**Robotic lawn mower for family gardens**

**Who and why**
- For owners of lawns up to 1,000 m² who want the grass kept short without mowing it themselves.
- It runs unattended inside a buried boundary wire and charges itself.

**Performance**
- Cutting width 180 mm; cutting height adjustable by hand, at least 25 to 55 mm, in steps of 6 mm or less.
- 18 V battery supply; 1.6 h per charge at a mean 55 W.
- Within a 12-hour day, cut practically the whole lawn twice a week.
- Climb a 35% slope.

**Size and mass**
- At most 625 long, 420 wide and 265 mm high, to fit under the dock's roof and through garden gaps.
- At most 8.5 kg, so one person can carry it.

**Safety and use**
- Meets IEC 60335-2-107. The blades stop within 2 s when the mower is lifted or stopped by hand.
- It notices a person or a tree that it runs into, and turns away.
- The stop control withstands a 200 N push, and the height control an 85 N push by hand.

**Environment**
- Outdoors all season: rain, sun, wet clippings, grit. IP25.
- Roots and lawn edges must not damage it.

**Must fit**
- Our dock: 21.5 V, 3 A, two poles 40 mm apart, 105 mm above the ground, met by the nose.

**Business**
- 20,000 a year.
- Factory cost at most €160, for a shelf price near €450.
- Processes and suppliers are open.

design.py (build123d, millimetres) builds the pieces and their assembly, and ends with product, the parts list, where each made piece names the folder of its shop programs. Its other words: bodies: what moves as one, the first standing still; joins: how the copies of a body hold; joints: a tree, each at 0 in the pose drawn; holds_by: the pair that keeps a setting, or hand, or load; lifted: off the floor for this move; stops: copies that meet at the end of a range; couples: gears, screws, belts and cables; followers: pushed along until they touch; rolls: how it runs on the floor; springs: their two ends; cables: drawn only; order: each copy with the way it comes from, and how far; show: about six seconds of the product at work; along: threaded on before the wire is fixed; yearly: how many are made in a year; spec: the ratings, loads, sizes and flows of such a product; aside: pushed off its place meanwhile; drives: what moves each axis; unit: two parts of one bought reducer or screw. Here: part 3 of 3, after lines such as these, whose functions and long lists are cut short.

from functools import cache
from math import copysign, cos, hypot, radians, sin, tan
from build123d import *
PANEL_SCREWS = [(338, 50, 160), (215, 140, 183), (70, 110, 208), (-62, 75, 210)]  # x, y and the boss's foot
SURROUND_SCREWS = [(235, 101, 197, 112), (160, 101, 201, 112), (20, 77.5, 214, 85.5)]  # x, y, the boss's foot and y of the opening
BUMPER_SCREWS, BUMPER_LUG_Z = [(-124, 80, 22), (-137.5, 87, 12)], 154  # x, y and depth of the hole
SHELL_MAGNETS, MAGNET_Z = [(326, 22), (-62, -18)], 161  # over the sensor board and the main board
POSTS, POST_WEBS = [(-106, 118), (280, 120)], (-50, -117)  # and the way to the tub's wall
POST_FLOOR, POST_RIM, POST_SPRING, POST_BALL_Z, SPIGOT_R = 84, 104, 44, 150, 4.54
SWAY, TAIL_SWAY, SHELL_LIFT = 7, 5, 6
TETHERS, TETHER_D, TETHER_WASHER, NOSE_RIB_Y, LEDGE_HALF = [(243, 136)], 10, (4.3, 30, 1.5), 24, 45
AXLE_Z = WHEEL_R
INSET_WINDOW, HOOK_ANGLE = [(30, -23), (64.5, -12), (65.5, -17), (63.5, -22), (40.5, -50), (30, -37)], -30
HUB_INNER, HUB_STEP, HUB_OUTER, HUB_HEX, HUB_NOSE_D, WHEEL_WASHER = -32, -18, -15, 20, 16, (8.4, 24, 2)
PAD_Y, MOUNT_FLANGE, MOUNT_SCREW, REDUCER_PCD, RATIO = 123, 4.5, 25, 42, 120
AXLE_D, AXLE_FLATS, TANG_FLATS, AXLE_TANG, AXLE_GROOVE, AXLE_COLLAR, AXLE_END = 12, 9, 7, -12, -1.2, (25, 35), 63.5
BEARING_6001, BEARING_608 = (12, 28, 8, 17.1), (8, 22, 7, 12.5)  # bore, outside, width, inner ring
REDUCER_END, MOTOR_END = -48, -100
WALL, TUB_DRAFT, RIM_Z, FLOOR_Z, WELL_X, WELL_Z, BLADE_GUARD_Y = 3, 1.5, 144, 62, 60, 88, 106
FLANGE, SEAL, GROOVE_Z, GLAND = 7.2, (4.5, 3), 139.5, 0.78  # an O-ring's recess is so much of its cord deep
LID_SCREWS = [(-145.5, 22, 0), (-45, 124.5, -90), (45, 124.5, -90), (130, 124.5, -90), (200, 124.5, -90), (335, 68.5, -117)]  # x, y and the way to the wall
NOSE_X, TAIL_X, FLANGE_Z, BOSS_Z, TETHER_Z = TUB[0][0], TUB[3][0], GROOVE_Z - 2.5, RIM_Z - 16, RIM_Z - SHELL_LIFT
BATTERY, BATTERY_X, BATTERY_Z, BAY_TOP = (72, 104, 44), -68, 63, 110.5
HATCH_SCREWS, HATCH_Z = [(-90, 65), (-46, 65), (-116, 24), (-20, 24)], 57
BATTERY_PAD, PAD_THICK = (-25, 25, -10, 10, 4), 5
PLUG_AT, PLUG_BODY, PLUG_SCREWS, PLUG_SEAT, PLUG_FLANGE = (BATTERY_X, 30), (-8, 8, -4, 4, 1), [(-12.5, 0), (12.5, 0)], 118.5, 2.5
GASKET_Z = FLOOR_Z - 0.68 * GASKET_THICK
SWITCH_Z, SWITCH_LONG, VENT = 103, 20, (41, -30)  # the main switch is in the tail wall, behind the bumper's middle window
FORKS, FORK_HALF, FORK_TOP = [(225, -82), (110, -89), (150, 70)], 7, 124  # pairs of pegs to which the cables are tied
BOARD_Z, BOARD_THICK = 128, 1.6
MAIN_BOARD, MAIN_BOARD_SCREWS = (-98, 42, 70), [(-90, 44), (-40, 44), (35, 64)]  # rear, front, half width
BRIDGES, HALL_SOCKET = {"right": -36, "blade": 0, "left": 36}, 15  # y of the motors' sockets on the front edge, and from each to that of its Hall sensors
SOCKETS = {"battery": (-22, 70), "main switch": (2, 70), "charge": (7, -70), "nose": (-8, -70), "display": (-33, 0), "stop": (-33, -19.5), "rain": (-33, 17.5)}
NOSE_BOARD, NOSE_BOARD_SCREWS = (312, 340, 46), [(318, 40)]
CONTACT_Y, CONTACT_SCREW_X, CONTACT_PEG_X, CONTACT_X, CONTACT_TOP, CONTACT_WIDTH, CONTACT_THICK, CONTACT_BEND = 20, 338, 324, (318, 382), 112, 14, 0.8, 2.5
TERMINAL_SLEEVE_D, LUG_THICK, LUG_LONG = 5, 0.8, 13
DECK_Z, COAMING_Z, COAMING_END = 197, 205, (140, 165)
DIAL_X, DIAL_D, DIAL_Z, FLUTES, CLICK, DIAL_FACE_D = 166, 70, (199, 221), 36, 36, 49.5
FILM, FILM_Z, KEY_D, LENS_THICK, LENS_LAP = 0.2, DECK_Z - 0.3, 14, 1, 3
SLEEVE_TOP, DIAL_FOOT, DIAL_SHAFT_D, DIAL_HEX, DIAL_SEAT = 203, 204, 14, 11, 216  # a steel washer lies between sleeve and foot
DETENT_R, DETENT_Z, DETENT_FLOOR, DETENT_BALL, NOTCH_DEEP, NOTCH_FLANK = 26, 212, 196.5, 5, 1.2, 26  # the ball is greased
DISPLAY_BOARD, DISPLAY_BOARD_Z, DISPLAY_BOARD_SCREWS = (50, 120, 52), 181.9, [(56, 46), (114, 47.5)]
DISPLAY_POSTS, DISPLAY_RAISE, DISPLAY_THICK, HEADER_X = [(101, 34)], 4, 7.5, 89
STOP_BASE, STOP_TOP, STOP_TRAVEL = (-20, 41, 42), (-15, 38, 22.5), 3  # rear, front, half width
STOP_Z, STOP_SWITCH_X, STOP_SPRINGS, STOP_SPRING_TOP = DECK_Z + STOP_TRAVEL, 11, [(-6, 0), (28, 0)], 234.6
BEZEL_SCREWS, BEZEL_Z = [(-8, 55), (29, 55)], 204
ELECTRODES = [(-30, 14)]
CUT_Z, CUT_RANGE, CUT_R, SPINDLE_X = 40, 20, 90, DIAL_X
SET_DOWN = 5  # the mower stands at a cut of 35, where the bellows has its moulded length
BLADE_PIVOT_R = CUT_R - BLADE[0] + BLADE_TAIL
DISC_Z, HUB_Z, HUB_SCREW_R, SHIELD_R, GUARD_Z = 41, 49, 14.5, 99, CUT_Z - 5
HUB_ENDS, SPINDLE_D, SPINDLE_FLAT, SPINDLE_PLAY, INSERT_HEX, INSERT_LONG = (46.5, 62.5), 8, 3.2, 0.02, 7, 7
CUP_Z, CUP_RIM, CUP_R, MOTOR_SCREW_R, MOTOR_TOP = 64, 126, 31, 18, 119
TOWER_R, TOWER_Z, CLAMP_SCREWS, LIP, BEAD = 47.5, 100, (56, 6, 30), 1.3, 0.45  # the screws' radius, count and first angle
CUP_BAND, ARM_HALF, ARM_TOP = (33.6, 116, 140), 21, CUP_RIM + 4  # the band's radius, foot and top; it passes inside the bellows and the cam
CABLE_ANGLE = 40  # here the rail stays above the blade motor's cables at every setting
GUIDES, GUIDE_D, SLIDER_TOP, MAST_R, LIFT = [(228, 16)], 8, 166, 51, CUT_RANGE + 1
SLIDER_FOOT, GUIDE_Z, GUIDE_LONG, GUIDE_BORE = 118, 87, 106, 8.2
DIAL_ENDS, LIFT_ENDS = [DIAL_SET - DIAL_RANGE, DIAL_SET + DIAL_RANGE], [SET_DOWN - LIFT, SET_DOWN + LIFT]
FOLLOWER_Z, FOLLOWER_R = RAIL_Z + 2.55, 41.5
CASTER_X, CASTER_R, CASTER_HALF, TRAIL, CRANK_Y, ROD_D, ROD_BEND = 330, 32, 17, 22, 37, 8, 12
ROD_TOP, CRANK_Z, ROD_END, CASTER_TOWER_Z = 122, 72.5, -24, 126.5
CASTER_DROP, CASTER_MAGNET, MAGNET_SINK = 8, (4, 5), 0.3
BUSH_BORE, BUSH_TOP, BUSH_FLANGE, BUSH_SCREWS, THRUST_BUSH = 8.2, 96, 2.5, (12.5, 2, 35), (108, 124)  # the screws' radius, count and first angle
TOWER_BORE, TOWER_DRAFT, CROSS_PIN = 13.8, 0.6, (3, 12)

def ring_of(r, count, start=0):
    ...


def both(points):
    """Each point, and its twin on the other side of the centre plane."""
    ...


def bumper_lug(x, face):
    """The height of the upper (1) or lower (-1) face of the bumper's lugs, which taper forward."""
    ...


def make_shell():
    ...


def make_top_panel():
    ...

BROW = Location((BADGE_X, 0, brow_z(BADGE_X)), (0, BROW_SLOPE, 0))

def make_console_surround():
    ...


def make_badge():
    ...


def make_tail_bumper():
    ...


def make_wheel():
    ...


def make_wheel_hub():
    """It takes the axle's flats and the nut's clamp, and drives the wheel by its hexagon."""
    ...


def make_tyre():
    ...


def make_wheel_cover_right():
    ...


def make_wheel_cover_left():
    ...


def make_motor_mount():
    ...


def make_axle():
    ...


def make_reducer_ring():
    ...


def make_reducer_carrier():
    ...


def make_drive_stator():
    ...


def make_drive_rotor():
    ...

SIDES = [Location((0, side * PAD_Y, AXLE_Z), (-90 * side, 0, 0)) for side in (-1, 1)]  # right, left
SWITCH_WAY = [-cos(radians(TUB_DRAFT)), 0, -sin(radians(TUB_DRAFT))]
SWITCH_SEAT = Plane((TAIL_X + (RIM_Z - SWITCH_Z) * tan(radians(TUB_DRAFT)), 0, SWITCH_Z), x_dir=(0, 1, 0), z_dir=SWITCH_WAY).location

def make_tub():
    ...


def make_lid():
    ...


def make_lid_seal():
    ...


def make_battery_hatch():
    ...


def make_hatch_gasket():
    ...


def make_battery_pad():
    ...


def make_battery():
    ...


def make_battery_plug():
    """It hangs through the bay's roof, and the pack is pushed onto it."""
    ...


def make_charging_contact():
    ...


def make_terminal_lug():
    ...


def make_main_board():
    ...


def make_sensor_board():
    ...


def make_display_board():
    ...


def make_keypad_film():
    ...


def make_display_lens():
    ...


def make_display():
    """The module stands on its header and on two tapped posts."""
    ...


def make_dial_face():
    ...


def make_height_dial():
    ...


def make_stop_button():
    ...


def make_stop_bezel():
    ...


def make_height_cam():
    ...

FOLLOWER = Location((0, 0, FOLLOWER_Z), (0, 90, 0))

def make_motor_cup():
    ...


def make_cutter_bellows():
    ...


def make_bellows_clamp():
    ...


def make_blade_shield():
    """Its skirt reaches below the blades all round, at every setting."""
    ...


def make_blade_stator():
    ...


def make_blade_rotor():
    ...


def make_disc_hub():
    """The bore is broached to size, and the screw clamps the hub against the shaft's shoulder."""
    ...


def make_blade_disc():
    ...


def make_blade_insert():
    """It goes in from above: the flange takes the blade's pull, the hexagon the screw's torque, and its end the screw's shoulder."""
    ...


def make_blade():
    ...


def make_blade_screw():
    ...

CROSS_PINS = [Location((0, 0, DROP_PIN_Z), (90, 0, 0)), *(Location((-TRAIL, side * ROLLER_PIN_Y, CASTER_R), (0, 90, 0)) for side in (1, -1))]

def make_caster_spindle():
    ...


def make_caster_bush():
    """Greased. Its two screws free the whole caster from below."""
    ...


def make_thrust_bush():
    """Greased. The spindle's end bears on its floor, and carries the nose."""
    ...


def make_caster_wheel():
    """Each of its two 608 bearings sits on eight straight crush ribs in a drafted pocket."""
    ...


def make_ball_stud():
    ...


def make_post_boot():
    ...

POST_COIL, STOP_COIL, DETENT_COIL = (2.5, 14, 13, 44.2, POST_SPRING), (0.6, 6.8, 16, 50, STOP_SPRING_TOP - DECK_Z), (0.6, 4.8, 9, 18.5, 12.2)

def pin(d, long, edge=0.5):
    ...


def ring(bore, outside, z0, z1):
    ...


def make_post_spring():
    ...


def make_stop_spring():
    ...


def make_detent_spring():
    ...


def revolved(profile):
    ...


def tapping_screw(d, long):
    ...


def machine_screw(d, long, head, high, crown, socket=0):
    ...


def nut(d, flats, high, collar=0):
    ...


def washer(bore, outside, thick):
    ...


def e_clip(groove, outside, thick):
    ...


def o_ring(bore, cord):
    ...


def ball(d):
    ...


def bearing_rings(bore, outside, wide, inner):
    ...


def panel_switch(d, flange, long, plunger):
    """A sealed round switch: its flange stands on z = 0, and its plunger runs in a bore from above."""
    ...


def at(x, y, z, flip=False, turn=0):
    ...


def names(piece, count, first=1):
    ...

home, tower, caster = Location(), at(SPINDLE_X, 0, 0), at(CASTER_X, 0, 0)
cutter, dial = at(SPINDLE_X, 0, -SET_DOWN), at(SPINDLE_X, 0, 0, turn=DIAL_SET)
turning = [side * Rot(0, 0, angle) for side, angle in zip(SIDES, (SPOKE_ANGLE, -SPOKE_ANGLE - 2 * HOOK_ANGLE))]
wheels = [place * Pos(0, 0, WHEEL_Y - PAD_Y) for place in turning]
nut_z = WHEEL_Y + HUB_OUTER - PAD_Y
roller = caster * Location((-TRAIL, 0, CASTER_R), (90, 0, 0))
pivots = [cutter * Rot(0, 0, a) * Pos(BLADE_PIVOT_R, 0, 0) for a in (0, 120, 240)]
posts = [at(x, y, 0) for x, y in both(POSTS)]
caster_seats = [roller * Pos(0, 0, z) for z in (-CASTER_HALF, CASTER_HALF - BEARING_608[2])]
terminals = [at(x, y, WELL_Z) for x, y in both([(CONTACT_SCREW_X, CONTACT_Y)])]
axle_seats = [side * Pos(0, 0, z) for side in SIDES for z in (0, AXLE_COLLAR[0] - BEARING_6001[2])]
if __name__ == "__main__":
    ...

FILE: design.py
    detent_ball_z = DETENT_Z + NOTCH_DEEP - DETENT_BALL / 2 / cos(radians(NOTCH_FLANK))

    wheel, tyre, mount, axle, guide_rod, blade, blade_screw, contact = make_wheel(), make_tyre(), make_motor_mount(), make_axle(), pin(GUIDE_D, GUIDE_LONG), make_blade(), make_blade_screw(), make_charging_contact()
    reducer_ring, reducer_carrier, drive_stator, drive_rotor = make_reducer_ring(), make_reducer_carrier(), make_drive_stator(), make_drive_rotor()
    stud, boot, post_spring, stop_spring, hub, insert, lug = make_ball_stud(), make_post_boot(), make_post_spring(), make_stop_spring(), make_wheel_hub(), make_blade_insert(), make_terminal_lug()
    axle_inner, axle_outer = bearing_rings(*BEARING_6001)
    caster_inner, caster_outer = bearing_rings(*BEARING_608)
    housing_screw, trim_screw, short_screw, board_screw = tapping_screw(4.2, 13), tapping_screw(3.5, 13), tapping_screw(3.5, 9.5), tapping_screw(2.9, 9.5)
    m4x10, m4x12, m3x10, m3_nut = machine_screw(4, 10, 7.6, 2.2, 4, 2.5), machine_screw(4, 12, 7.6, 2.2, 4, 2.5), machine_screw(3, 10, 5.7, 1.65, 3, 2), nut(3, 5.5, 2.4)
    m3x6, cross_pin, magnet, sleeve, wave_washer = machine_screw(3, 6, 5.7, 1.65, 3, 2), pin(*CROSS_PIN, 0.3), ring(4, 15, 0, 5), ring(3.2, TERMINAL_SLEEVE_D, 0, WALL), washer(3.2, 7, 0.5)
    mount_ring, axle_clip, wheel_washer, wheel_nut, tether_washer = o_ring(56, 2), e_clip(9, 18.5, 1.1), washer(*WHEEL_WASHER), nut(8, 13, 6.8, 2.4), washer(*TETHER_WASHER)
    panel_ring, screw_ring = o_ring(12, 1.5), o_ring(4, 1.5)
    shaft_seal = revolved([(7.45, 5.6), (7.45, 6.8), (9, 7), (14.25, 7), (14.25, 0.5), (13.6, 0), (12.4, 0), (12.4, 5), (9, 5)])

    assembly = Compound(children=[
        home * make_tub(),  # Tub-1
        home * make_lid(),  # Lid-1
        home * make_lid_seal(),  # Lid seal-1
        *[at(x, y, RIM_Z + WALL) * housing_screw for x, y, _ in both(LID_SCREWS)],  # Housing screw
        home * make_shell(),  # Shell-1
        home * make_top_panel(),  # Top panel-1
        home * make_console_surround(),  # Console surround-1
        BROW * make_badge(),  # Badge-1
        home * make_tail_bumper(),  # Tail bumper-1
        *[at(x, y, z - 2.5, True) * trim_screw for x, y, z in both(PANEL_SCREWS)],  # Trim screw
        *[at(x, y, z - 2.8, True) * trim_screw for x, y, z, _ in both(SURROUND_SCREWS)],  # Trim screw
        *[at(x, y, bumper_lug(x - 2, -1), True) * trim_screw for x, y, _ in both(BUMPER_SCREWS)],  # Trim screw
        *[at(x, y, MAGNET_Z, True) * magnet for x, y in SHELL_MAGNETS],  # Shell magnet
        *[at(x, y, MAGNET_Z - 5, True) * trim_screw for x, y in SHELL_MAGNETS],  # Trim screw
        *[at(x, y, TETHER_Z, True) * tether_washer for x, y in both(TETHERS)],  # Tether washer
        *[place * stud for place in posts],  # Ball stud
        *[place * boot for place in posts],  # Post boot
        *[place * Pos(0, 0, POST_FLOOR) * post_spring for place in posts],  # Post spring
        *[side * mount for side in SIDES],  # Motor mount
        *[side * Pos(0, 0, 0.775) * mount_ring for side in SIDES],  # Mount O-ring
        *[side * Pos(x, y, MOUNT_FLANGE) * housing_screw for side in SIDES for x, y in both([(MOUNT_SCREW, MOUNT_SCREW), (-MOUNT_SCREW, MOUNT_SCREW)])],  # Housing screw
        *[side * Pos(x, y, 0.75 * GLAND) * screw_ring for side in SIDES for x, y in ring_of(REDUCER_PCD / 2, 4)],  # Screw O-ring
        *[side * reducer_ring for side in SIDES],  # Reducer ring
        *[place * reducer_carrier for place in turning],  # Reducer carrier
        *[side * drive_stator for side in SIDES],  # Drive stator
        *[side * drive_rotor for side in SIDES],  # Drive rotor
        *[side * Pos(x, y, MOUNT_FLANGE) * m4x10 for side in SIDES for x, y in ring_of(REDUCER_PCD / 2, 4)],  # Machine screw
        *[place * axle_outer for place in axle_seats],  # Axle bearing outer
        *[place * axle_inner for place in axle_seats],  # Axle bearing inner
        *[side * Pos(0, 0, AXLE_COLLAR[0]) * shaft_seal for side in SIDES],  # Axle seal
        *[place * axle for place in turning],  # Axle
        *[place * Pos(0, 0, AXLE_GROOVE + 0.03) * axle_clip for place in turning],  # Axle clip
        *[place * wheel for place in wheels],  # Wheel
        *[place * tyre for place in wheels],  # Tyre
        *[place * hub for place in wheels],  # Wheel hub
        wheels[0] * make_wheel_cover_right(),  # Right wheel cover-1
        wheels[1] * Rot(0, 0, 2 * HOOK_ANGLE) * make_wheel_cover_left(),  # Left wheel cover-1
        *[place * Pos(0, 0, nut_z) * wheel_washer for place in turning],  # Wheel washer
        *[place * Pos(0, 0, nut_z + WHEEL_WASHER[2]) * wheel_nut for place in turning],  # Wheel nut
        at(BATTERY_X, 0, BATTERY_Z) * make_battery(),  # Battery-1
        at(BATTERY_X, 0, BAY_TOP - PAD_THICK) * make_battery_pad(),  # Battery pad-1
        home * make_battery_hatch(),  # Battery hatch-1
        at(0, 0, GASKET_Z) * make_hatch_gasket(),  # Hatch gasket-1
        *[at(x, y, HATCH_Z, True) * trim_screw for x, y in both(HATCH_SCREWS)],  # Trim screw
        at(0, 0, BOARD_Z) * make_main_board(),  # Main board-1
        at(0, 0, BOARD_Z) * make_sensor_board(),  # Sensor board-1
        *[at(x, y, BOARD_Z + BOARD_THICK) * board_screw for x, y in both(MAIN_BOARD_SCREWS + NOSE_BOARD_SCREWS)],  # Board screw
        at(*PLUG_AT, 0) * make_battery_plug(),  # Battery plug-1
        *[at(*PLUG_AT, PLUG_SEAT + PLUG_FLANGE) * Pos(*p) * board_screw for p in PLUG_SCREWS],  # Board screw
        SWITCH_SEAT * panel_switch(16, 22, SWITCH_LONG, 0),  # Main switch-1
        SWITCH_SEAT * at(0, 0, -WALL, True) * nut(16, 19, 3),  # Main switch nut-1
        at(*VENT, FLOOR_Z, True) * revolved([(2.5, -9), (6, -9), (6, 0), (8.5, 0), (8.5, 4), (7, 6), (0, 6), (0, 3), (2.5, 3)]),  # Vent-1
        at(*VENT, FLOOR_Z + WALL) * nut(12, 15, 3),  # Vent nut-1
        *[at(0, side * CONTACT_Y, WELL_Z - CONTACT_THICK) * contact for side in (1, -1)],  # Charging contact
        *[place * at(0, 0, -CONTACT_THICK, True) * m3x10 for place in terminals],  # Terminal screw
        *[place * sleeve for place in terminals],  # Terminal sleeve
        *[place * Pos(0, 0, WALL) * lug for place in terminals],  # Terminal lug
        *[place * Pos(0, 0, WALL + LUG_THICK) * wave_washer for place in terminals],  # Terminal washer
        *[place * Pos(0, 0, WALL + LUG_THICK + 0.5) * m3_nut for place in terminals],  # Terminal nut
        *[at(x, y, DECK_Z) * m3x10 for x, y in both(ELECTRODES)],  # Rain electrode
        *[place * panel_ring for place in (at(*VENT, FLOOR_Z + 0.75 * GLAND), at(STOP_SWITCH_X, 0, DECK_Z - 0.75 * GLAND))],  # Panel O-ring
        SWITCH_SEAT * Pos(0, 0, -0.75 * GLAND) * o_ring(16, 1.5),  # Main switch O-ring-1
        *[at(x, y, DECK_Z - WALL, True) * m3_nut for x, y in both(ELECTRODES)],  # Terminal nut
        at(0, 0, FILM_Z) * make_keypad_film(),  # Keypad film-1
        at(0, 0, FILM_Z - LENS_THICK) * make_display_lens(),  # Display lens-1
        at(0, 0, DISPLAY_BOARD_Z) * make_display_board(),  # Display board-1
        at(0, 0, DISPLAY_BOARD_Z + BOARD_THICK) * make_display(),  # Display-1
        *[at(x, y, DISPLAY_BOARD_Z, True) * m3x6 for x, y in both(DISPLAY_POSTS)],  # Display screw
        *[at(x, y, DISPLAY_BOARD_Z, True) * board_screw for x, y in both(DISPLAY_BOARD_SCREWS)],  # Board screw
        home * make_stop_button(),  # Stop button-1
        home * make_stop_bezel(),  # Stop bezel-1
        *[at(x, y, DECK_Z + 2.5) * board_screw for x, y in both(BEZEL_SCREWS)],  # Board screw

        *[at(x, y, DECK_Z) * stop_spring for x, y in STOP_SPRINGS],  # Stop spring
        at(STOP_SWITCH_X, 0, DECK_Z) * panel_switch(12, 17, 24, 8),  # Stop switch-1
        at(STOP_SWITCH_X, 0, DECK_Z) * ring(0, 8, STOP_TRAVEL - 6, STOP_TRAVEL + 5.5),  # Stop switch plunger-1
        at(STOP_SWITCH_X, 0, DECK_Z - WALL, True) * nut(12, 14, 2.5),  # Stop switch nut-1
        dial * make_height_dial(),  # Height dial-1
        dial * make_dial_face(),  # Dial face-1
        dial * Pos(0, 0, DIAL_SEAT) * housing_screw,  # Housing screw-21
        dial * make_height_cam(),  # Height cam-1
        tower * Pos(0, 0, SLEEVE_TOP - 1.35) * o_ring(DIAL_SHAFT_D, 2),  # Dial O-ring-1
        tower * Pos(0, 0, SLEEVE_TOP) * washer(DIAL_SHAFT_D + 0.1, 20, DIAL_FOOT - SLEEVE_TOP),  # Dial washer-1
        tower * Pos(DETENT_R, 0, DETENT_FLOOR) * make_detent_spring(),  # Detent spring-1
        tower * Pos(DETENT_R, 0, detent_ball_z) * ball(DETENT_BALL),  # Detent ball-1
        *[at(x, y, GUIDE_Z) * guide_rod for x, y in both(GUIDES)],  # Guide rod
        cutter * make_motor_cup(),  # Motor cup-1
        cutter * FOLLOWER * Pos(0, 0, FOLLOWER_R) * pin(5, 16),  # Follower pin-1
        tower * make_cutter_bellows(),  # Cutter bellows-1
        tower * make_bellows_clamp(),  # Bellows clamp-1
        *[tower * Pos(x, y, TOWER_Z + LIP + 2.7) * short_screw for x, y in ring_of(*CLAMP_SCREWS)],  # Clamp screw
        cutter * make_blade_shield(),  # Blade shield-1
        cutter * Pos(0, 0, CUP_Z + 3 - GLAND) * o_ring(44, 2),  # Motor O-ring-1
        cutter * make_blade_stator(),  # Blade stator-1
        cutter * make_blade_rotor(),  # Blade rotor-1
        *[cutter * at(x, y, CUP_Z - LIP - 2.5, True) * m4x12 for x, y in ring_of(MOTOR_SCREW_R, 4, 45)],  # Motor screw
        cutter * make_disc_hub(),  # Disc hub-1
        cutter * at(0, 0, HUB_ENDS[0], True) * washer(4.3, 12, 1),  # Hub washer-1
        cutter * at(0, 0, HUB_ENDS[0] - 1, True) * m4x12,  # Motor screw-5
        cutter * make_blade_disc(),  # Blade disc-1
        *[cutter * at(x, y, HUB_Z - 3, True) * m4x10 for x, y in ring_of(HUB_SCREW_R, 3, 60)],  # Machine screw
        *[place * Pos(0, 0, DISC_Z) * insert for place in pivots],  # Blade insert
        *[place * Pos(0, 0, CUT_Z) * blade for place in pivots],  # Blade
        *[place * at(0, 0, DISC_Z, True) * blade_screw for place in pivots],  # Blade screw
        caster * make_caster_spindle(),  # Caster spindle-1
        roller * make_caster_wheel(),  # Caster wheel-1
        *[place * caster_outer for place in caster_seats],  # Caster bearing outer
        *[place * caster_inner for place in caster_seats],  # Caster bearing inner
        *[caster * place * Pos(0, 0, -CROSS_PIN[1] / 2) * cross_pin for place in CROSS_PINS],  # Cross pin
        caster * Pos(0, 0, ROD_TOP - MAGNET_SINK - CASTER_MAGNET[1]) * pin(*CASTER_MAGNET, 0.15),  # Caster magnet-1
        caster * make_thrust_bush(),  # Thrust bush-1
        caster * make_caster_bush(),  # Caster bush-1
        *[caster * at(x, y, WELL_Z - BUSH_FLANGE, True) * board_screw for x, y in ring_of(*BUSH_SCREWS)],  # Board screw
        *[at(x, y, TETHER_Z - TETHER_WASHER[2], True) * housing_screw for x, y in both(TETHERS)],  # Housing screw
    ])


def made(name, material, finish, **more):
    return {name: {"folder": name.lower().replace(" ", "_"), "material": material, "finish": finish, **more}}


def tapped(d, pitch, points, z0, z1):
    return [{"male": False, "d": d, "pitch": pitch, "from": [x, y, z0], "to": [x, y, z1]} for x, y in points]


def threaded(d, pitch, z0, z1):
    return [{"male": True, "d": d, "pitch": pitch, "from": [0, 0, z0], "to": [0, 0, z1]}]


def put(copies, way=None, travel=40):
    return {"put": copies if isinstance(copies, list) else [copies], **({"from": way, "travel": travel} if way else {})}


def hinge(name, on, point, axis, **more):
    return {"name": name, "type": "hinge", "on": on, "moves": name, "at": list(point), "axis": axis, **more}


def drive_steps(k, side):
    """A wheel drive is built on its mount, and goes into the tub from outside. The outer bearing is pressed onto the axle first; a sleeve on its outer ring then presses both in, with an anvil under the inner bearing."""
    out, into = [0, side, 0], [0, -side, 0]
    bearing = lambda n: [f"Axle bearing outer-{n}", f"Axle bearing inner-{n}"]
    return [{"group": f"drive {k}", "steps": [
        {"group": f"shaft {k}", "steps": [put(f"Axle-{k}"), put(bearing(2 * k), into)]},
        put(f"Motor mount-{k}"), put(bearing(2 * k - 1), into), put(f"@shaft {k}", out, 60), {"put": [f"Axle clip-{k}"], "path": [[-12, 0, 0], [0, -side * 20, 0]]},
        put(f"Axle seal-{k}", out, 50), put(names("Screw O-ring", 4, 4 * k - 3), into), put([f"{part}-{k}" for part in ("Reducer ring", "Reducer carrier", "Drive stator", "Drive rotor")], into), put(names("Machine screw", 4, 4 * k - 3), out), put(f"Mount O-ring-{k}", into, 110)]},
        put(f"@drive {k}", out, 130), put(names("Housing screw", 4, 9 + 4 * k), out)]


def wheel_steps(k, side, cover):
    out = [0, side, 0]
    return [{"group": f"wheel {k}", "steps": [put(f"Wheel-{k}"), put(f"Tyre-{k}", [0, -side, 0], 50), put(f"Wheel hub-{k}", [0, -side, 0])]},  # the tyre is moulded on, not slid on
            put(f"@wheel {k}", out, 60), put(f"Wheel washer-{k}", out), put(f"Wheel nut-{k}", out), put(cover, out)]


UP, DOWN, LEFT, RIGHT, AHEAD, BACK = [0, 0, 1], [0, 0, -1], [0, 1, 0], [0, -1, 0], [1, 0, 0], [-1, 0, 0]
BLACK, ORANGE, RUBBER, STEEL = "#242426 plastic", "#f5822a plastic", "black rubber", "stainless steel"
GEARMOTOR = "brushless motor 42 mm, 18 V 15 W, Hall sensors, with planetary gearbox 120:1, hollow output"
BLADE_MOTOR = "brushless motor 52 mm, 18 V 50 W, 2800 rpm, Hall sensors, sealed bearings"
STOP_SWITCH = "sealed push switch 12 mm, IP67, two opening contacts that trip at 1.5 mm of 3.5, 24 V 1 A"
WHEEL_BODIES = (("right", 1, -1, "Right wheel cover-1"), ("left", 2, 1, "Left wheel cover-1"))
BOARD_TOP = BOARD_Z + BOARD_THICK
CUTTER = ["Motor cup-1", "Follower pin-1", "Motor O-ring-1", "Blade stator-1", "Blade shield-1", *names("Motor screw", 4)]


def lead(d, colour, *points):
    """A cable through points (x, y, z) on the chassis, or (x, y, z, body)."""
    at = [Vector(p[:3]) for p in points]
    ways = [((at[k] - at[max(k - 1, 0)]) + (at[min(k + 1, len(at) - 1)] - at[k])).normalized() for k in range(len(at))]
    return {"d": d, "finish": f"{colour} rubber", "through": [[p[3] if len(p) > 3 else "chassis", list(p[:3]), [round(v, 3) for v in way]] for p, way in zip(points, ways)]}


def into(socket, shift, side, deep=2):
    """The last two points of a wire that plugs into a socket on the main board's side."""
    x, y = SOCKETS[socket]
    return (x + shift, y + side * 9, PLUG_Z), (x + shift, y - side * deep, PLUG_Z)


def down_to(socket, shift=0):
    x, y = SOCKETS[socket]
    return (x, y + shift, BOARD_TOP + 18), (x, y + shift, BOARD_TOP + 5)


def motor_leads():
    """Three phases, and five cores for the Hall sensors; the blade motor's hang in a loop for the cutter's lift."""
    for d, colour, shift, apart, deep in ((4, "black", 0, -2.3, POWER_PLUG), (3, "grey", HALL_SOCKET, 2.3, 2)):
        for motor, side in (("right", -1), ("left", 1)):
            y, end = side * (PAD_Y + MOTOR_END + 8) + apart, BRIDGES[motor] + shift
            yield lead(d, colour, (20.5, y, AXLE_Z), (34, y, AXLE_Z), (58, (2 * y + end) / 3, AXLE_Z + 1), (73, (y + 2 * end) / 3, 118), (58, end, PLUG_Z), (50, end, PLUG_Z), (MAIN_BOARD[1] - deep, end, PLUG_Z))
        end = BRIDGES["blade"] + shift
        outward = [(*(Pos(SPINDLE_X, 0) * Rot(0, 0, CABLE_ANGLE) * Pos(r, -apart, z - SET_DOWN)).position, "cutter") for r, z in ((6, MOTOR_TOP - 0.5), (16, MOTOR_TOP + 9), (30, ARM_TOP + 3.5), (56, ARM_TOP + 3))]
        x, y = FORKS[2]
        yield lead(d, colour, *outward, (221 + apart, 50, 132 - SET_DOWN, "cutter"), (210 + apart / 2, 66 + apart, 130 - SET_DOWN, "cutter"), (x, y + apart, 118), (112, 56 + apart, 124), (86, end + 14, 140), (62, end, PLUG_Z + 2), (MAIN_BOARD[1] - deep, end, PLUG_Z))


PLUG_Z, POWER_PLUG = BOARD_TOP + 3.5, 10
# Rails. 18 V, 3 A mean, 6 A at the motors' rating and 14 A at a stall: battery, 10 A slow fuse, main switch, the three bridges. 21.5 V, 3 A: dock contacts, two AWG 22 cores and two pins a pole, diode, charge switch, battery.
# 12 V, 0.5 A: step-down converter, gate drivers. 3.3 V, 2 A: step-down converter, processor, radio, sensors, display; battery and dock each feed it through a diode, so the dock wakes a flat mower.
# Each motor has a sine-modulated bridge of 19 A transistors, a shunt, a 10 A plug and a Hall plug on the main board's front edge: wheels 1.2 A, peak 3 A; blade 3.5 A, peak 8 A.
# The stop switch has two opening contacts, and the processor reads one. The other clears a latch within 1 ms, as the watchdog's reset does:
# the latch parts all gate drivers from the processor and shorts the windings, which brakes wheels and disc, until the start key is pressed.
# Wire coils, the shell's front sensor and the caster's drop sensor: sensor board, six cores. The shell's rear sensor is on the main board. Keys and display: display board, ten cores. Both boards take 3.3 V from the main board.
# Rain electrodes and pack thermistor: analogue inputs. The cables are tied at the tub's forks and at the motor cup's notch.
# The lid's leads are 300 long or more and lie in loops under the console, so that the lid can stand beside the tub while they are plugged in.
# Each lead ends in a keyed plug, or in a ring lug under a terminal nut; ties, plug housings and the electrodes' lugs are left out
CABLES = [
    *(lead(d, colour, (PLUG_AT[0] + k, PLUG_AT[1] + 3.5, 123.3), (PLUG_AT[0] + k, 48, 122.5), (-66 + k, 76, 122), (-52, 90 - k, 128), (-30 - k, 92 - k / 2, PLUG_Z), *into("battery", -k, 1, POWER_PLUG))
      for d, colour, k in ((2.6, "red", -4), (1.4, "white", 0), (2.6, "black", 4))),
    *(lead(2.6, "red", (TAIL_X + SWITCH_LONG - 1, k, SWITCH_Z + 7), (TAIL_X + SWITCH_LONG - 1 - k / 2, k + 2, 119), (-113 - k, 22, 124), (-105 - k, 54 + k / 2, 122), (-82 - k / 2, 80 + k, 121), (-52, 98 + k, 136.5),
           (-15, 100 + k, 138), *into("main switch", k, 1, POWER_PLUG)) for k in (-2, 2)),
    *motor_leads(),
    *(lead(1.6, colour, (CONTACT_SCREW_X - LUG_LONG + 1, side * CONTACT_Y + k, WELL_Z + WALL + 2), (316, side * CONTACT_Y + k, 94), (301, side * 18 - 6 + 1.25 * k, 101), (275, -44 + 2.5 * side + 1.25 * k, 104),
           *((x, y + 2 * side + k, 106) for x, y in FORKS[:2]), (45, -92 + 2 * side + k, 130), (20, -90 + 2 * side + k, PLUG_Z), *into("charge", 2.5 * side + 1.25 * k, -1, 5))
      for side, colour in ((1, "red"), (-1, "black")) for k in (1, -1)),
    lead(3.6, "grey", (NOSE_BOARD[0] + 2, 0, PLUG_Z), (300, 0, PLUG_Z), (275, -36, 122), *((x, y, 114) for x, y in FORKS[:2]), (45, -100, 137), (6, -98, 137), *into("nose", 0, -1)),
    lead(4, "grey", (DISPLAY_BOARD[0] + 2, 0, DISPLAY_BOARD_Z + 4), (43, 0, DISPLAY_BOARD_Z + 4), (30, 13, 180), (42, 32, 171), (84, 36, 168), (103, 51, 166), (84, 67, 164), (20, 66, 162), (-14, 44, 164), (-28, 8, 163), *down_to("display")),
    lead(3, "black", (STOP_SWITCH_X, 0, DECK_Z - 23.5), (STOP_SWITCH_X, -2, 164), (30, -16, 156), (84, -22, 156), (104, -43, 156), (84, -64, 156), (10, -63, 158), (-22, -38, 161), *down_to("stop")),
    *(lead(1.4, "blue", (x, y, DECK_Z - 9), (x, y, 181), (-12, 18 + k, 174), (30, 18 + k, 154), (90, 16 + k, 151), (106 - k, 32, 151), (90, 48 - k, 151), (10, 46 - k, 152), (-22, 27 - k, 156), *down_to("rain", k))
      for (x, y), k in zip(both(ELECTRODES), (1, -1))),
]

product = {
    "name": "Robotic lawn mower",
    "yearly": 20000,
    "pieces": {
        **made("Shell", "PP", BLACK), **made("Top panel", "PP", ORANGE), **made("Console surround", "ASA", BLACK), **made("Badge", "ASA", ORANGE), **made("Tail bumper", "PP", BLACK),
        **made("Tub", "ABS", BLACK), **made("Lid", "ASA", BLACK), **made("Battery hatch", "ABS", BLACK), **made("Hatch gasket", "foam", RUBBER), **made("Battery pad", "foam", RUBBER),
        **made("Wheel", "PP-GF30", ORANGE), **made("Tyre", "TPE", RUBBER), **made("Right wheel cover", "PP", BLACK), **made("Left wheel cover", "PP", BLACK),
        **made("Motor mount", "PA6-GF30", BLACK), **made("Axle", "stainless steel 303", STEEL), **made("Wheel hub", "sintered stainless steel", STEEL),
        **made("Post boot", "rubber EPDM", RUBBER), **made("Ball stud", "acetal (POM)", BLACK), **made("Post spring", "stainless steel 304", STEEL),
        **made("Height dial", "ASA", ORANGE), **made("Dial face", "ASA", ORANGE), **made("Height cam", "acetal (POM)", "white plastic"), **made("Detent spring", "stainless steel 304", STEEL),
        **made("Stop button", "ASA", "#d0202e plastic"), **made("Stop bezel", "ASA", BLACK), **made("Stop spring", "stainless steel 304", STEEL), **made("Keypad film", "PET", BLACK, flexible=True), **made("Display lens", "PC", "clear"),
        **made("Motor cup", "PA6-GF30", BLACK),
        **made("Cutter bellows", "rubber EPDM", RUBBER), **made("Bellows clamp", "PP-GF30", BLACK), **made("Blade shield", "PP-GF30", BLACK), **made("Disc hub", "aluminium A380", "aluminium"), **made("Blade disc", "PA6-GF30", BLACK),
        **made("Blade", "stainless steel 420", STEEL), **made("Blade screw", "bolt steel 23MnB4", "zinc steel"),
        **made("Caster spindle", "stainless steel 304", STEEL), **made("Caster wheel", "PP", BLACK), **made("Caster bush", "acetal (POM)", BLACK), **made("Thrust bush", "acetal (POM)", BLACK), **made("Charging contact", "phosphor bronze", "nickel"),
        **made("Main board", "FR4", "green"), **made("Sensor board", "FR4", "green"), **made("Display board", "FR4", "green"),
        "Reducer ring": {"bought": GEARMOTOR, "material": "steel", "finish": "blackened steel", "grams": 230, "threads": tapped(4, 0.7, ring_of(REDUCER_PCD / 2, 4), 0, -8)},
        "Reducer carrier": {"bought": GEARMOTOR, "material": "steel", "finish": "steel", "grams": 150},
        "Drive stator": {"bought": GEARMOTOR, "material": "steel", "finish": "zinc steel", "grams": 260},
        "Drive rotor": {"bought": GEARMOTOR, "material": "steel", "finish": "steel", "grams": 90},
        "Blade stator": {"bought": BLADE_MOTOR, "material": "steel", "finish": "zinc steel", "grams": 370, "threads": tapped(4, 0.7, ring_of(MOTOR_SCREW_R, 4, 45), CUP_Z + 3, CUP_Z + 10.5)},
        "Blade rotor": {"bought": BLADE_MOTOR, "material": "steel", "finish": "steel", "grams": 130, "threads": tapped(4, 0.7, [(0, 0)], HUB_ENDS[0] + 0.5, HUB_ENDS[0] + 12.5)},
        "Battery": {"bought": "lithium-ion battery pack 18 V 5 Ah, 5S2P 18650, with protection board, fuse, thermistor and three-pole socket", "material": "ABS", "finish": "blue plastic", "grams": 620},
        "Battery plug": {"bought": "three-pole panel plug for battery packs, 15 A, keyed, holes 25 apart", "material": "PA6", "finish": "yellow plastic", "grams": 8},
        "Display": {"bought": "LCD module 80 x 24, 3.3 V, SPI, with header and two M3 posts", "material": "glass", "finish": "#30363a plastic", "grams": 20, "threads": tapped(3, 0.5, both(DISPLAY_POSTS), 0, 5.5)},
        "Stop switch": {"bought": STOP_SWITCH, "material": "PA6", "finish": "black plastic", "grams": 9, "threads": threaded(12, 0.75, 0, -12)},
        "Stop switch plunger": {"bought": STOP_SWITCH, "material": "PA6", "finish": "red plastic", "grams": 1},
        "Stop switch nut": {"bought": "panel nut M12x0.75", "material": "brass", "finish": "nickel", "threads": tapped(12, 0.75, [(0, 0)], 0, 2.5)},
        "Main switch": {"bought": "sealed latching switch 16 mm, IP67, 24 V 15 A", "material": "PA6", "finish": "black plastic", "grams": 16, "threads": threaded(16, 1, 0, -SWITCH_LONG)},
        "Main switch nut": {"bought": "panel nut M16x1", "material": "brass", "finish": "nickel", "threads": tapped(16, 1, [(0, 0)], 0, 3)},
        "Vent": {"bought": "breather vent M12x1.5 with PTFE membrane and seal", "material": "PA6", "finish": "grey plastic", "grams": 2, "threads": threaded(12, 1.5, 0, -9)},
        "Vent nut": {"bought": "lock nut M12x1.5, nylon", "material": "PA6", "finish": "grey plastic", "threads": tapped(12, 1.5, [(0, 0)], 0, 3)},
        "Lid seal": {"bought": "EPDM sponge cord 4.5 x 3, joined to a ring", "material": "foam", "finish": "grey rubber"},
        "Axle seal": {"bought": "shaft seal 15x28x7 NBR", "material": "rubber NBR", "finish": RUBBER},
        "Cross pin": {"bought": "spring pin ISO 8752 3 x 12, stainless", "material": "stainless spring steel 301", "finish": STEEL}, "Caster magnet": {"bought": "MAGNET 4x5"},
        "Terminal sleeve": {"bought": "spacer sleeve 3.2 x 5 x 3, nickel-plated brass", "material": "brass C360", "finish": "nickel"}, "Terminal washer": {"bought": "DIN137 M3", "finish": STEEL},
        "Terminal lug": {"bought": "ring lug DIN 46234 3-1, tinned", "material": "copper", "finish": "nickel"},
        **{f"{place} washer": {"bought": f"{kind}, stainless", "material": "stainless steel 304", "finish": STEEL}
           for place, kind in (("Wheel", "large washer ISO 7093 8.4 x 24 x 2"), ("Hub", "large washer ISO 7093 4.3 x 12 x 1"), ("Tether", "mudguard washer 4.3 x 30 x 1.5"), ("Dial", "shim ring DIN 988 14 x 20 x 1"))},
        **{f"{place} bearing {part}": {"bought": f"sealed ball bearing {size} 2RS", "material": "bearing steel 100Cr6", "finish": "steel"} for place, size in (("Axle", 6001), ("Caster", 608)) for part in ("outer", "inner")},
        "Guide rod": {"bought": "linear shaft 8 h6 x 106, hardened and ground stainless", "material": "stainless steel 420", "finish": STEEL},
        "Panel O-ring": {"bought": "ORING 12x1.5"}, "Main switch O-ring": {"bought": "ORING 16x1.5"},
        "Screw O-ring": {"bought": "ORING 4x1.5"}, "Motor O-ring": {"bought": "ORING 44x2"}, "Mount O-ring": {"bought": "ORING 56x2"}, "Dial O-ring": {"bought": "ORING 14x2"}, "Shell magnet": {"bought": "ring magnet 15 x 4 x 5, neodymium, nickel-plated", "material": "steel", "finish": "nickel"}, "Detent ball": {"bought": "BALL 5"}, "Follower pin": {"bought": "half-length grooved pin ISO 8741 5 x 16", "material": "stainless steel 303", "finish": STEEL},
        "Housing screw": {"bought": "TAPPING 4.2x13"}, "Trim screw": {"bought": "TAPPING 3.5x13"}, "Clamp screw": {"bought": "TAPPING 3.5x9.5"}, "Board screw": {"bought": "TAPPING 2.9x9.5"},
        "Machine screw": {"bought": "ISO7380 M4x10", "finish": STEEL}, "Motor screw": {"bought": "ISO7380 M4x12", "finish": STEEL}, "Terminal screw": {"bought": "ISO7380 M3x10", "finish": STEEL}, "Rain electrode": {"bought": "ISO7380 M3x10", "finish": STEEL}, "Terminal nut": {"bought": "ISO4032 M3"}, "Display screw": {"bought": "ISO7380 M3x6"},
        "Wheel nut": {"bought": "ISO7040 M8"}, "Axle clip": {"bought": "DIN6799 9"},
        "Blade insert": {"bought": "flanged hexagon press-in insert M4 x 8 for plastics, 7 across flats", "material": "brass C360", "finish": "brass", "threads": tapped(4, 0.7, [(0, 0)], 0.9, INSERT_LONG + 1)},
    },
    "bodies": {
        "chassis": ["Tub-1"],
        # The shell also sways on its sprung posts, until ribs, tethers or ledge stop it; only its lift is a joint
        "shell": ["Shell-1", "Top panel-1", "Console surround-1", "Badge-1", "Tail bumper-1", *names("Trim screw", 20), *names("Shell magnet", 2), *names("Tether washer", 2), *names("Housing screw", 2, 22)],
        **{f"{hand} wheel": [cover, *(f"{part}-{k}" for part in ("Wheel", "Tyre", "Wheel hub", "Axle", "Axle clip", "Wheel washer", "Wheel nut", "Reducer carrier")), *names("Axle bearing inner", 2, 2 * k - 1)] for hand, k, _, cover in WHEEL_BODIES},
        **{f"{hand} rotor": [f"Drive rotor-{k}"] for hand, k, _, _ in WHEEL_BODIES},
        "dial": ["Height dial-1", "Dial face-1", "Housing screw-21", "Height cam-1"],
        "detent": ["Detent ball-1"],
        "cutter": CUTTER,
        "spindle": ["Blade rotor-1", "Disc hub-1", "Hub washer-1", "Motor screw-5", "Blade disc-1", *names("Machine screw", 3, 9), *names("Blade insert", 3), *names("Blade screw", 3)],
        **{f"blade {k}": [f"Blade-{k}"] for k in (1, 2, 3)},
        "caster": ["Caster spindle-1", "Caster magnet-1", *names("Caster bearing inner", 2), *names("Cross pin", 3)],
        "caster wheel": ["Caster wheel-1", *names("Caster bearing outer", 2)],
        "stop button": ["Stop button-1"],
        "stop switch": ["Stop switch plunger-1"],
    },
    "joins": [  # the machine screws, blade screws and terminal nuts have thread lock
        ["Badge-1", "Console surround-1", "glue"], ["Keypad film-1", "Lid-1", "glue"], ["Display lens-1", "Lid-1", "glue"], ["Display lens-1", "Keypad film-1", "glue"], ["Dial face-1", "Height dial-1", "snap"],
        ["Display-1", "Display board-1", "solder"], ["Follower pin-1", "Motor cup-1", "press"], ["Thrust bush-1", "Tub-1", "press"], ["Caster magnet-1", "Caster spindle-1", "glue"],
        ["Battery pad-1", "Tub-1", "glue"], ["Hatch gasket-1", "Battery hatch-1", "glue"], ["Guide rod-1", "Tub-1", "press"], ["Guide rod-2", "Tub-1", "press"],
        *(join for k in range(1, 5) for join in (
            # A post spring's end turns are screwed onto their spigots, and the shell's weight keeps them seated
            [f"Ball stud-{k}", f"Post spring-{k}", "press"], [f"Post spring-{k}", "Tub-1", "press"], [f"Post boot-{k}", "Tub-1", "press"],
            # The inner rings are a push fit, and a collar and a clip, or cross pins, locate them
            [f"Axle bearing outer-{k}", f"Motor mount-{(k + 1) // 2}", "press"], [f"Axle bearing inner-{k}", f"Axle-{(k + 1) // 2}", "press"])),
        *(join for k in (1, 2) for join in ([f"Caster bearing outer-{k}", "Caster wheel-1", "press"], [f"Caster bearing inner-{k}", "Caster spindle-1", "press"])),
        *(join for _, k, _, cover in WHEEL_BODIES for join in ([f"Tyre-{k}", f"Wheel-{k}", "overmould"], [f"Wheel hub-{k}", f"Wheel-{k}", "press"], [cover, f"Wheel-{k}", "snap"], [f"Axle seal-{k}", f"Motor mount-{k}", "press"])),
        # Electrodes and contacts are bedded in sealant, and their screws and nuts hold them. Contact, sleeve and lug are clamped bare, metal on metal, under a spring washer
        *(join for k in (1, 2) for join in ([f"Rain electrode-{k}", "Lid-1", "glue"], [f"Charging contact-{k}", "Tub-1", "glue"], [f"Terminal screw-{k}", f"Charging contact-{k}", "glue"], [f"Terminal sleeve-{k}", "Tub-1", "press"])),
        *(join for k in (1, 2, 3) for join in ([f"Blade insert-{k}", "Blade disc-1", "press"], [f"Cross pin-{k}", "Caster spindle-1", "press"])),
    ],
    "joints": [
        *(hinge(f"{hand} {part}", "chassis", (0, side * y, AXLE_Z), LEFT) for hand, _, side, _ in WHEEL_BODIES for part, y in (("wheel", PAD_Y + 12), ("rotor", PAD_Y + REDUCER_END))),
        {"name": "shell lift", "type": "slide", "on": "chassis", "moves": "shell", "at": [*POSTS[0], POST_BALL_Z], "axis": UP, "range": [0, SHELL_LIFT], "holds_by": "hand"},  # it falls back onto its posts
        hinge("dial", "chassis", (DIAL_X, 0, DECK_Z), DOWN, range=DIAL_ENDS, holds_by=["Detent ball-1", "Height dial-1"]),
        {"name": "detent", "type": "slide", "on": "chassis", "moves": "detent", "at": [DIAL_X + DETENT_R, 0, DETENT_Z], "axis": UP, "range": [-1.2, 0]},
        {"name": "cutter lift", "type": "slide", "on": "chassis", "moves": "cutter", "at": [GUIDES[0][0], -GUIDES[0][1], FOLLOWER_Z - SET_DOWN], "axis": UP, "range": LIFT_ENDS},  # on greased rods
        hinge("spindle", "cutter", (SPINDLE_X, 0, CUP_Z - SET_DOWN), DOWN),
        *(hinge(f"blade {k + 1}", "spindle", (SPINDLE_X + x, y, CUT_Z - SET_DOWN), UP) for k, (x, y) in enumerate(ring_of(BLADE_PIVOT_R, 3))),
        {"name": "caster", "type": "turn-slide", "on": "chassis", "moves": "caster", "at": [CASTER_X, 0, WELL_Z], "axis": UP, "range": {"slide": [-CASTER_DROP, 0]}, "holds_by": "load", "lifted": True},
        hinge("caster wheel", "caster", (CASTER_X - TRAIL, 0, CASTER_R), LEFT),
        {"name": "stop button", "type": "slide", "on": "chassis", "moves": "stop button", "at": [STOP_SWITCH_X, 0, STOP_Z], "axis": DOWN, "range": [0, STOP_TRAVEL]},
        {"name": "stop switch", "type": "slide", "on": "chassis", "moves": "stop switch", "at": [STOP_SWITCH_X, 0, DECK_Z], "axis": DOWN, "range": [0, STOP_TRAVEL]},
    ],
    "stops": [
        {"joint": "shell lift", "at": 0, "between": ["Shell-1", "Ball stud-1"]}, {"joint": "shell lift", "at": SHELL_LIFT, "between": ["Tether washer-1", "Lid-1"]},
        {"joint": "caster.slide", "at": 0, "between": ["Caster spindle-1", "Thrust bush-1"]}, {"joint": "caster.slide", "at": -CASTER_DROP, "between": ["Cross pin-1", "Caster bush-1"]},
        *({"joint": "dial", "at": end, "between": ["Height cam-1", "Lid-1"]} for end in DIAL_ENDS),
        *({"joint": "cutter lift", "at": end, "between": ["Motor cup-1", stop]} for end, stop in zip(LIFT_ENDS, ("Tub-1", "Lid-1"))),
        {"joint": "stop button", "at": 0, "between": ["Stop button-1", "Stop bezel-1"]}, {"joint": "stop button", "at": STOP_TRAVEL, "between": ["Stop button-1", "Lid-1"]},
    ],
    "couples": [{"follows": f"{hand} rotor", "drive": f"{hand} wheel", "ratio": RATIO, "between": [f"Drive rotor-{k}", f"Reducer carrier-{k}"], "unit": True} for hand, k, _, _ in WHEEL_BODIES],
    "followers": [
        {"joint": "cutter lift", "between": ["Follower pin-1", "Height cam-1"], "toward": -1},  # its weight keeps it on the rail, and a bump lifts it off
        {"joint": "detent", "between": ["Detent ball-1", "Height dial-1"], "toward": 1},
        {"joint": "stop switch", "between": ["Stop switch plunger-1", "Stop button-1"], "toward": -1},
    ],
    "springs": [
        {"copy": "Detent spring-1", "from": ["chassis", [DIAL_X + DETENT_R, 0, DETENT_FLOOR]], "to": ["detent", [DIAL_X + DETENT_R, 0, DETENT_FLOOR + DETENT_COIL[4]]]},
        *({"copy": f"Stop spring-{k + 1}", "from": ["chassis", [x, y, DECK_Z]], "to": ["stop button", [x, y, STOP_SPRING_TOP]]} for k, (x, y) in enumerate(STOP_SPRINGS)),
        {"copy": "Cutter bellows-1", "from": ["cutter", [SPINDLE_X, 0, CUP_Z - SET_DOWN - LIP]], "to": ["chassis", [SPINDLE_X, 0, TOWER_Z + LIP]]},  # a seal that stretches, and no spring
    ],
    "rolls": {"along": AHEAD, "wheels": [["right wheel", "Tyre-1"], ["left wheel", "Tyre-2"], ["caster wheel", "Caster wheel-1"]]},
    "drives": [
        *({"joint": f"{hand} wheel", "by": [f"Drive stator-{k}", f"Drive rotor-{k}"], "rated": 3.2, "peak": 8, "speed": 200} for hand, k, _, _ in WHEEL_BODIES),
        {"joint": "spindle", "by": ["Blade stator-1", "Blade rotor-1"], "rated": 0.17, "peak": 0.45, "speed": 16800},
    ],
    "cables": CABLES,
    "order": [
        put("Tub-1"),
        put(["Thrust bush-1", "Panel O-ring-1", *names("Terminal sleeve", 2)], DOWN), put(names("Charging contact", 2), DOWN), put(names("Terminal screw", 2), DOWN),
        *(put(names(f"Terminal {part}", 2), UP) for part in ("lug", "washer", "nut")),
        {"group": "caster", "steps": [put("Caster spindle-1"), put(["Caster bush-1", "Caster magnet-1"], UP), put("Cross pin-1", LEFT), put("Cross pin-2", AHEAD)]},
        put("@caster", DOWN, 75), put(names("Board screw", 2, 19), DOWN),
        {"group": "roller", "steps": [put("Caster wheel-1"), put(["Caster bearing outer-1", "Caster bearing inner-1"], LEFT), put(["Caster bearing outer-2", "Caster bearing inner-2"], RIGHT)]},
        put("@roller", RIGHT, 45), put("Cross pin-3", AHEAD),
        put("Vent-1", DOWN), put("Vent nut-1", UP), put("Main switch O-ring-1", SWITCH_WAY), put("Main switch-1", SWITCH_WAY),
        {"put": ["Main switch nut-1"], "path": [[round(v * (WALL - SWITCH_LONG - 0.5), 2) for v in SWITCH_WAY], [0, 0, 60]]},
        *(step for _, k, side, _ in WHEEL_BODIES for step in drive_steps(k, side)),
        put("Cutter bellows-1", UP, 90), put("Bellows clamp-1", UP, 50), put(names("Clamp screw", 6), UP),
        put(names("Guide rod", 2), UP, 60), {"group": "carrier", "steps": [put("Motor cup-1"), put("Follower pin-1", AHEAD)]}, put("@carrier", UP, 135),
        put("Motor O-ring-1", UP, 80), put(["Blade stator-1", "Blade rotor-1"], UP, 100), put("Blade shield-1", DOWN), put(names("Motor screw", 4), DOWN),
        put("Battery plug-1", UP), put(names("Board screw", 2, 9), UP), put(["Main board-1", "Sensor board-1"], UP), put(names("Board screw", 8), UP), put("Lid seal-1", UP),
        {"group": "deck", "steps": [
            put("Lid-1"), put("Panel O-ring-2", UP), put(names("Rain electrode", 2), UP), put(names("Terminal nut", 2, 3), DOWN), put(["Stop switch-1", "Stop switch plunger-1"], UP), put("Stop switch nut-1", DOWN),
            {"group": "display", "steps": [put("Display board-1"), put("Display-1", UP), put(names("Display screw", 2), DOWN)]}, put("@display", DOWN, 60), put(names("Board screw", 4, 11), DOWN), put("Display lens-1", UP), put("Keypad film-1", UP),
            put(names("Stop spring", 2), UP, 50), put("Stop button-1", UP), put("Stop bezel-1", UP, 50), put(names("Board screw", 4, 15), UP)]},
        # The cam stands on a fixture while lid and dial go onto it, and then hangs in the lid
        {"group": "console", "steps": [
            put("Height cam-1"), put("@deck", UP, 80), put(["Dial O-ring-1", "Detent spring-1"], UP), put(["Dial washer-1", "Detent ball-1"], UP), put("Height dial-1", UP), put("Housing screw-21", UP), put("Dial face-1", UP)]},
        # With the cutter held up, the console comes down behind its place, slides its rail under the follower pin, and is lowered onto the guide rods
        {"put": ["@console"], "path": [[0, 0, 12], [-10, 0, 0], [0, 0, 80]], "aside": {copy: [0, 0, 15] for copy in (*CUTTER, "Blade rotor-1")}}, put(names("Housing screw", 12), UP),
        put("Battery pad-1", DOWN, 60), put("Battery-1", DOWN, 60), {"group": "hatch", "steps": [put("Battery hatch-1"), put("Hatch gasket-1", UP)]}, put("@hatch", DOWN), put(names("Trim screw", 8, 21), DOWN),
        *(step for _, k, side, cover in WHEEL_BODIES for step in wheel_steps(k, side, cover)),
        put("Disc hub-1", DOWN), put("Hub washer-1", DOWN), put("Motor screw-5", DOWN),
        {"group": "disc", "steps": [put("Blade disc-1"), put(names("Blade insert", 3), UP), put(names("Blade", 3), DOWN), put(names("Blade screw", 3), DOWN)]}, put("@disc", DOWN), put(names("Machine screw", 3, 9), DOWN),
        put(names("Post spring", 4), UP), put(names("Ball stud", 4), UP), put(names("Post boot", 4), UP, 60),
        {"group": "hood", "steps": [
            put("Shell-1"), put(names("Shell magnet", 2), DOWN), put(names("Trim screw", 2, 19), DOWN), put("Top panel-1", UP, 120), put(names("Trim screw", 8), DOWN),
            put("Console surround-1", UP, 50), put(names("Trim screw", 6, 9), DOWN), put("Badge-1", UP)]},
        put("@hood", UP, 200), put("Tail bumper-1", BACK, 60), put([*names("Trim screw", 4, 15), *names("Tether washer", 2)], DOWN), put(names("Housing screw", 2, 22), DOWN),
    ],
    "show": [
        {"move": {"dial": DIAL_ENDS[1]}, "seconds": 1},
        {"move": {"dial": -CLICK}, "seconds": 1},
        {"move": {"roll": 450, "spindle": 2160}, "seconds": 2, "steady": True},
        {"move": {"roll": 250, "spindle": 3600, "caster.turn": 180}, "seconds": 1.2, "steady": True},
        {"move": {"stop button": STOP_TRAVEL}, "seconds": 0.4},
        {"move": {"stop button": 0}, "seconds": 0.4},
    ],
    "spec": {"size": [566, 380, 239], "grams": 7700, "volts": 18, "watts": 55, "ip": 25, "run_hours": 1.6,
             "loads": [*({"joint": f"{hand} wheel", "newton_metres": 8} for hand, _, _, _ in WHEEL_BODIES), {"on": "Height dial-1", "newtons": 85, "way": LEFT, "at": [DIAL_X + DIAL_D / 2, 0, DETENT_Z]}, {"on": "Stop button-1", "newtons": 200, "way": DOWN}]},
}
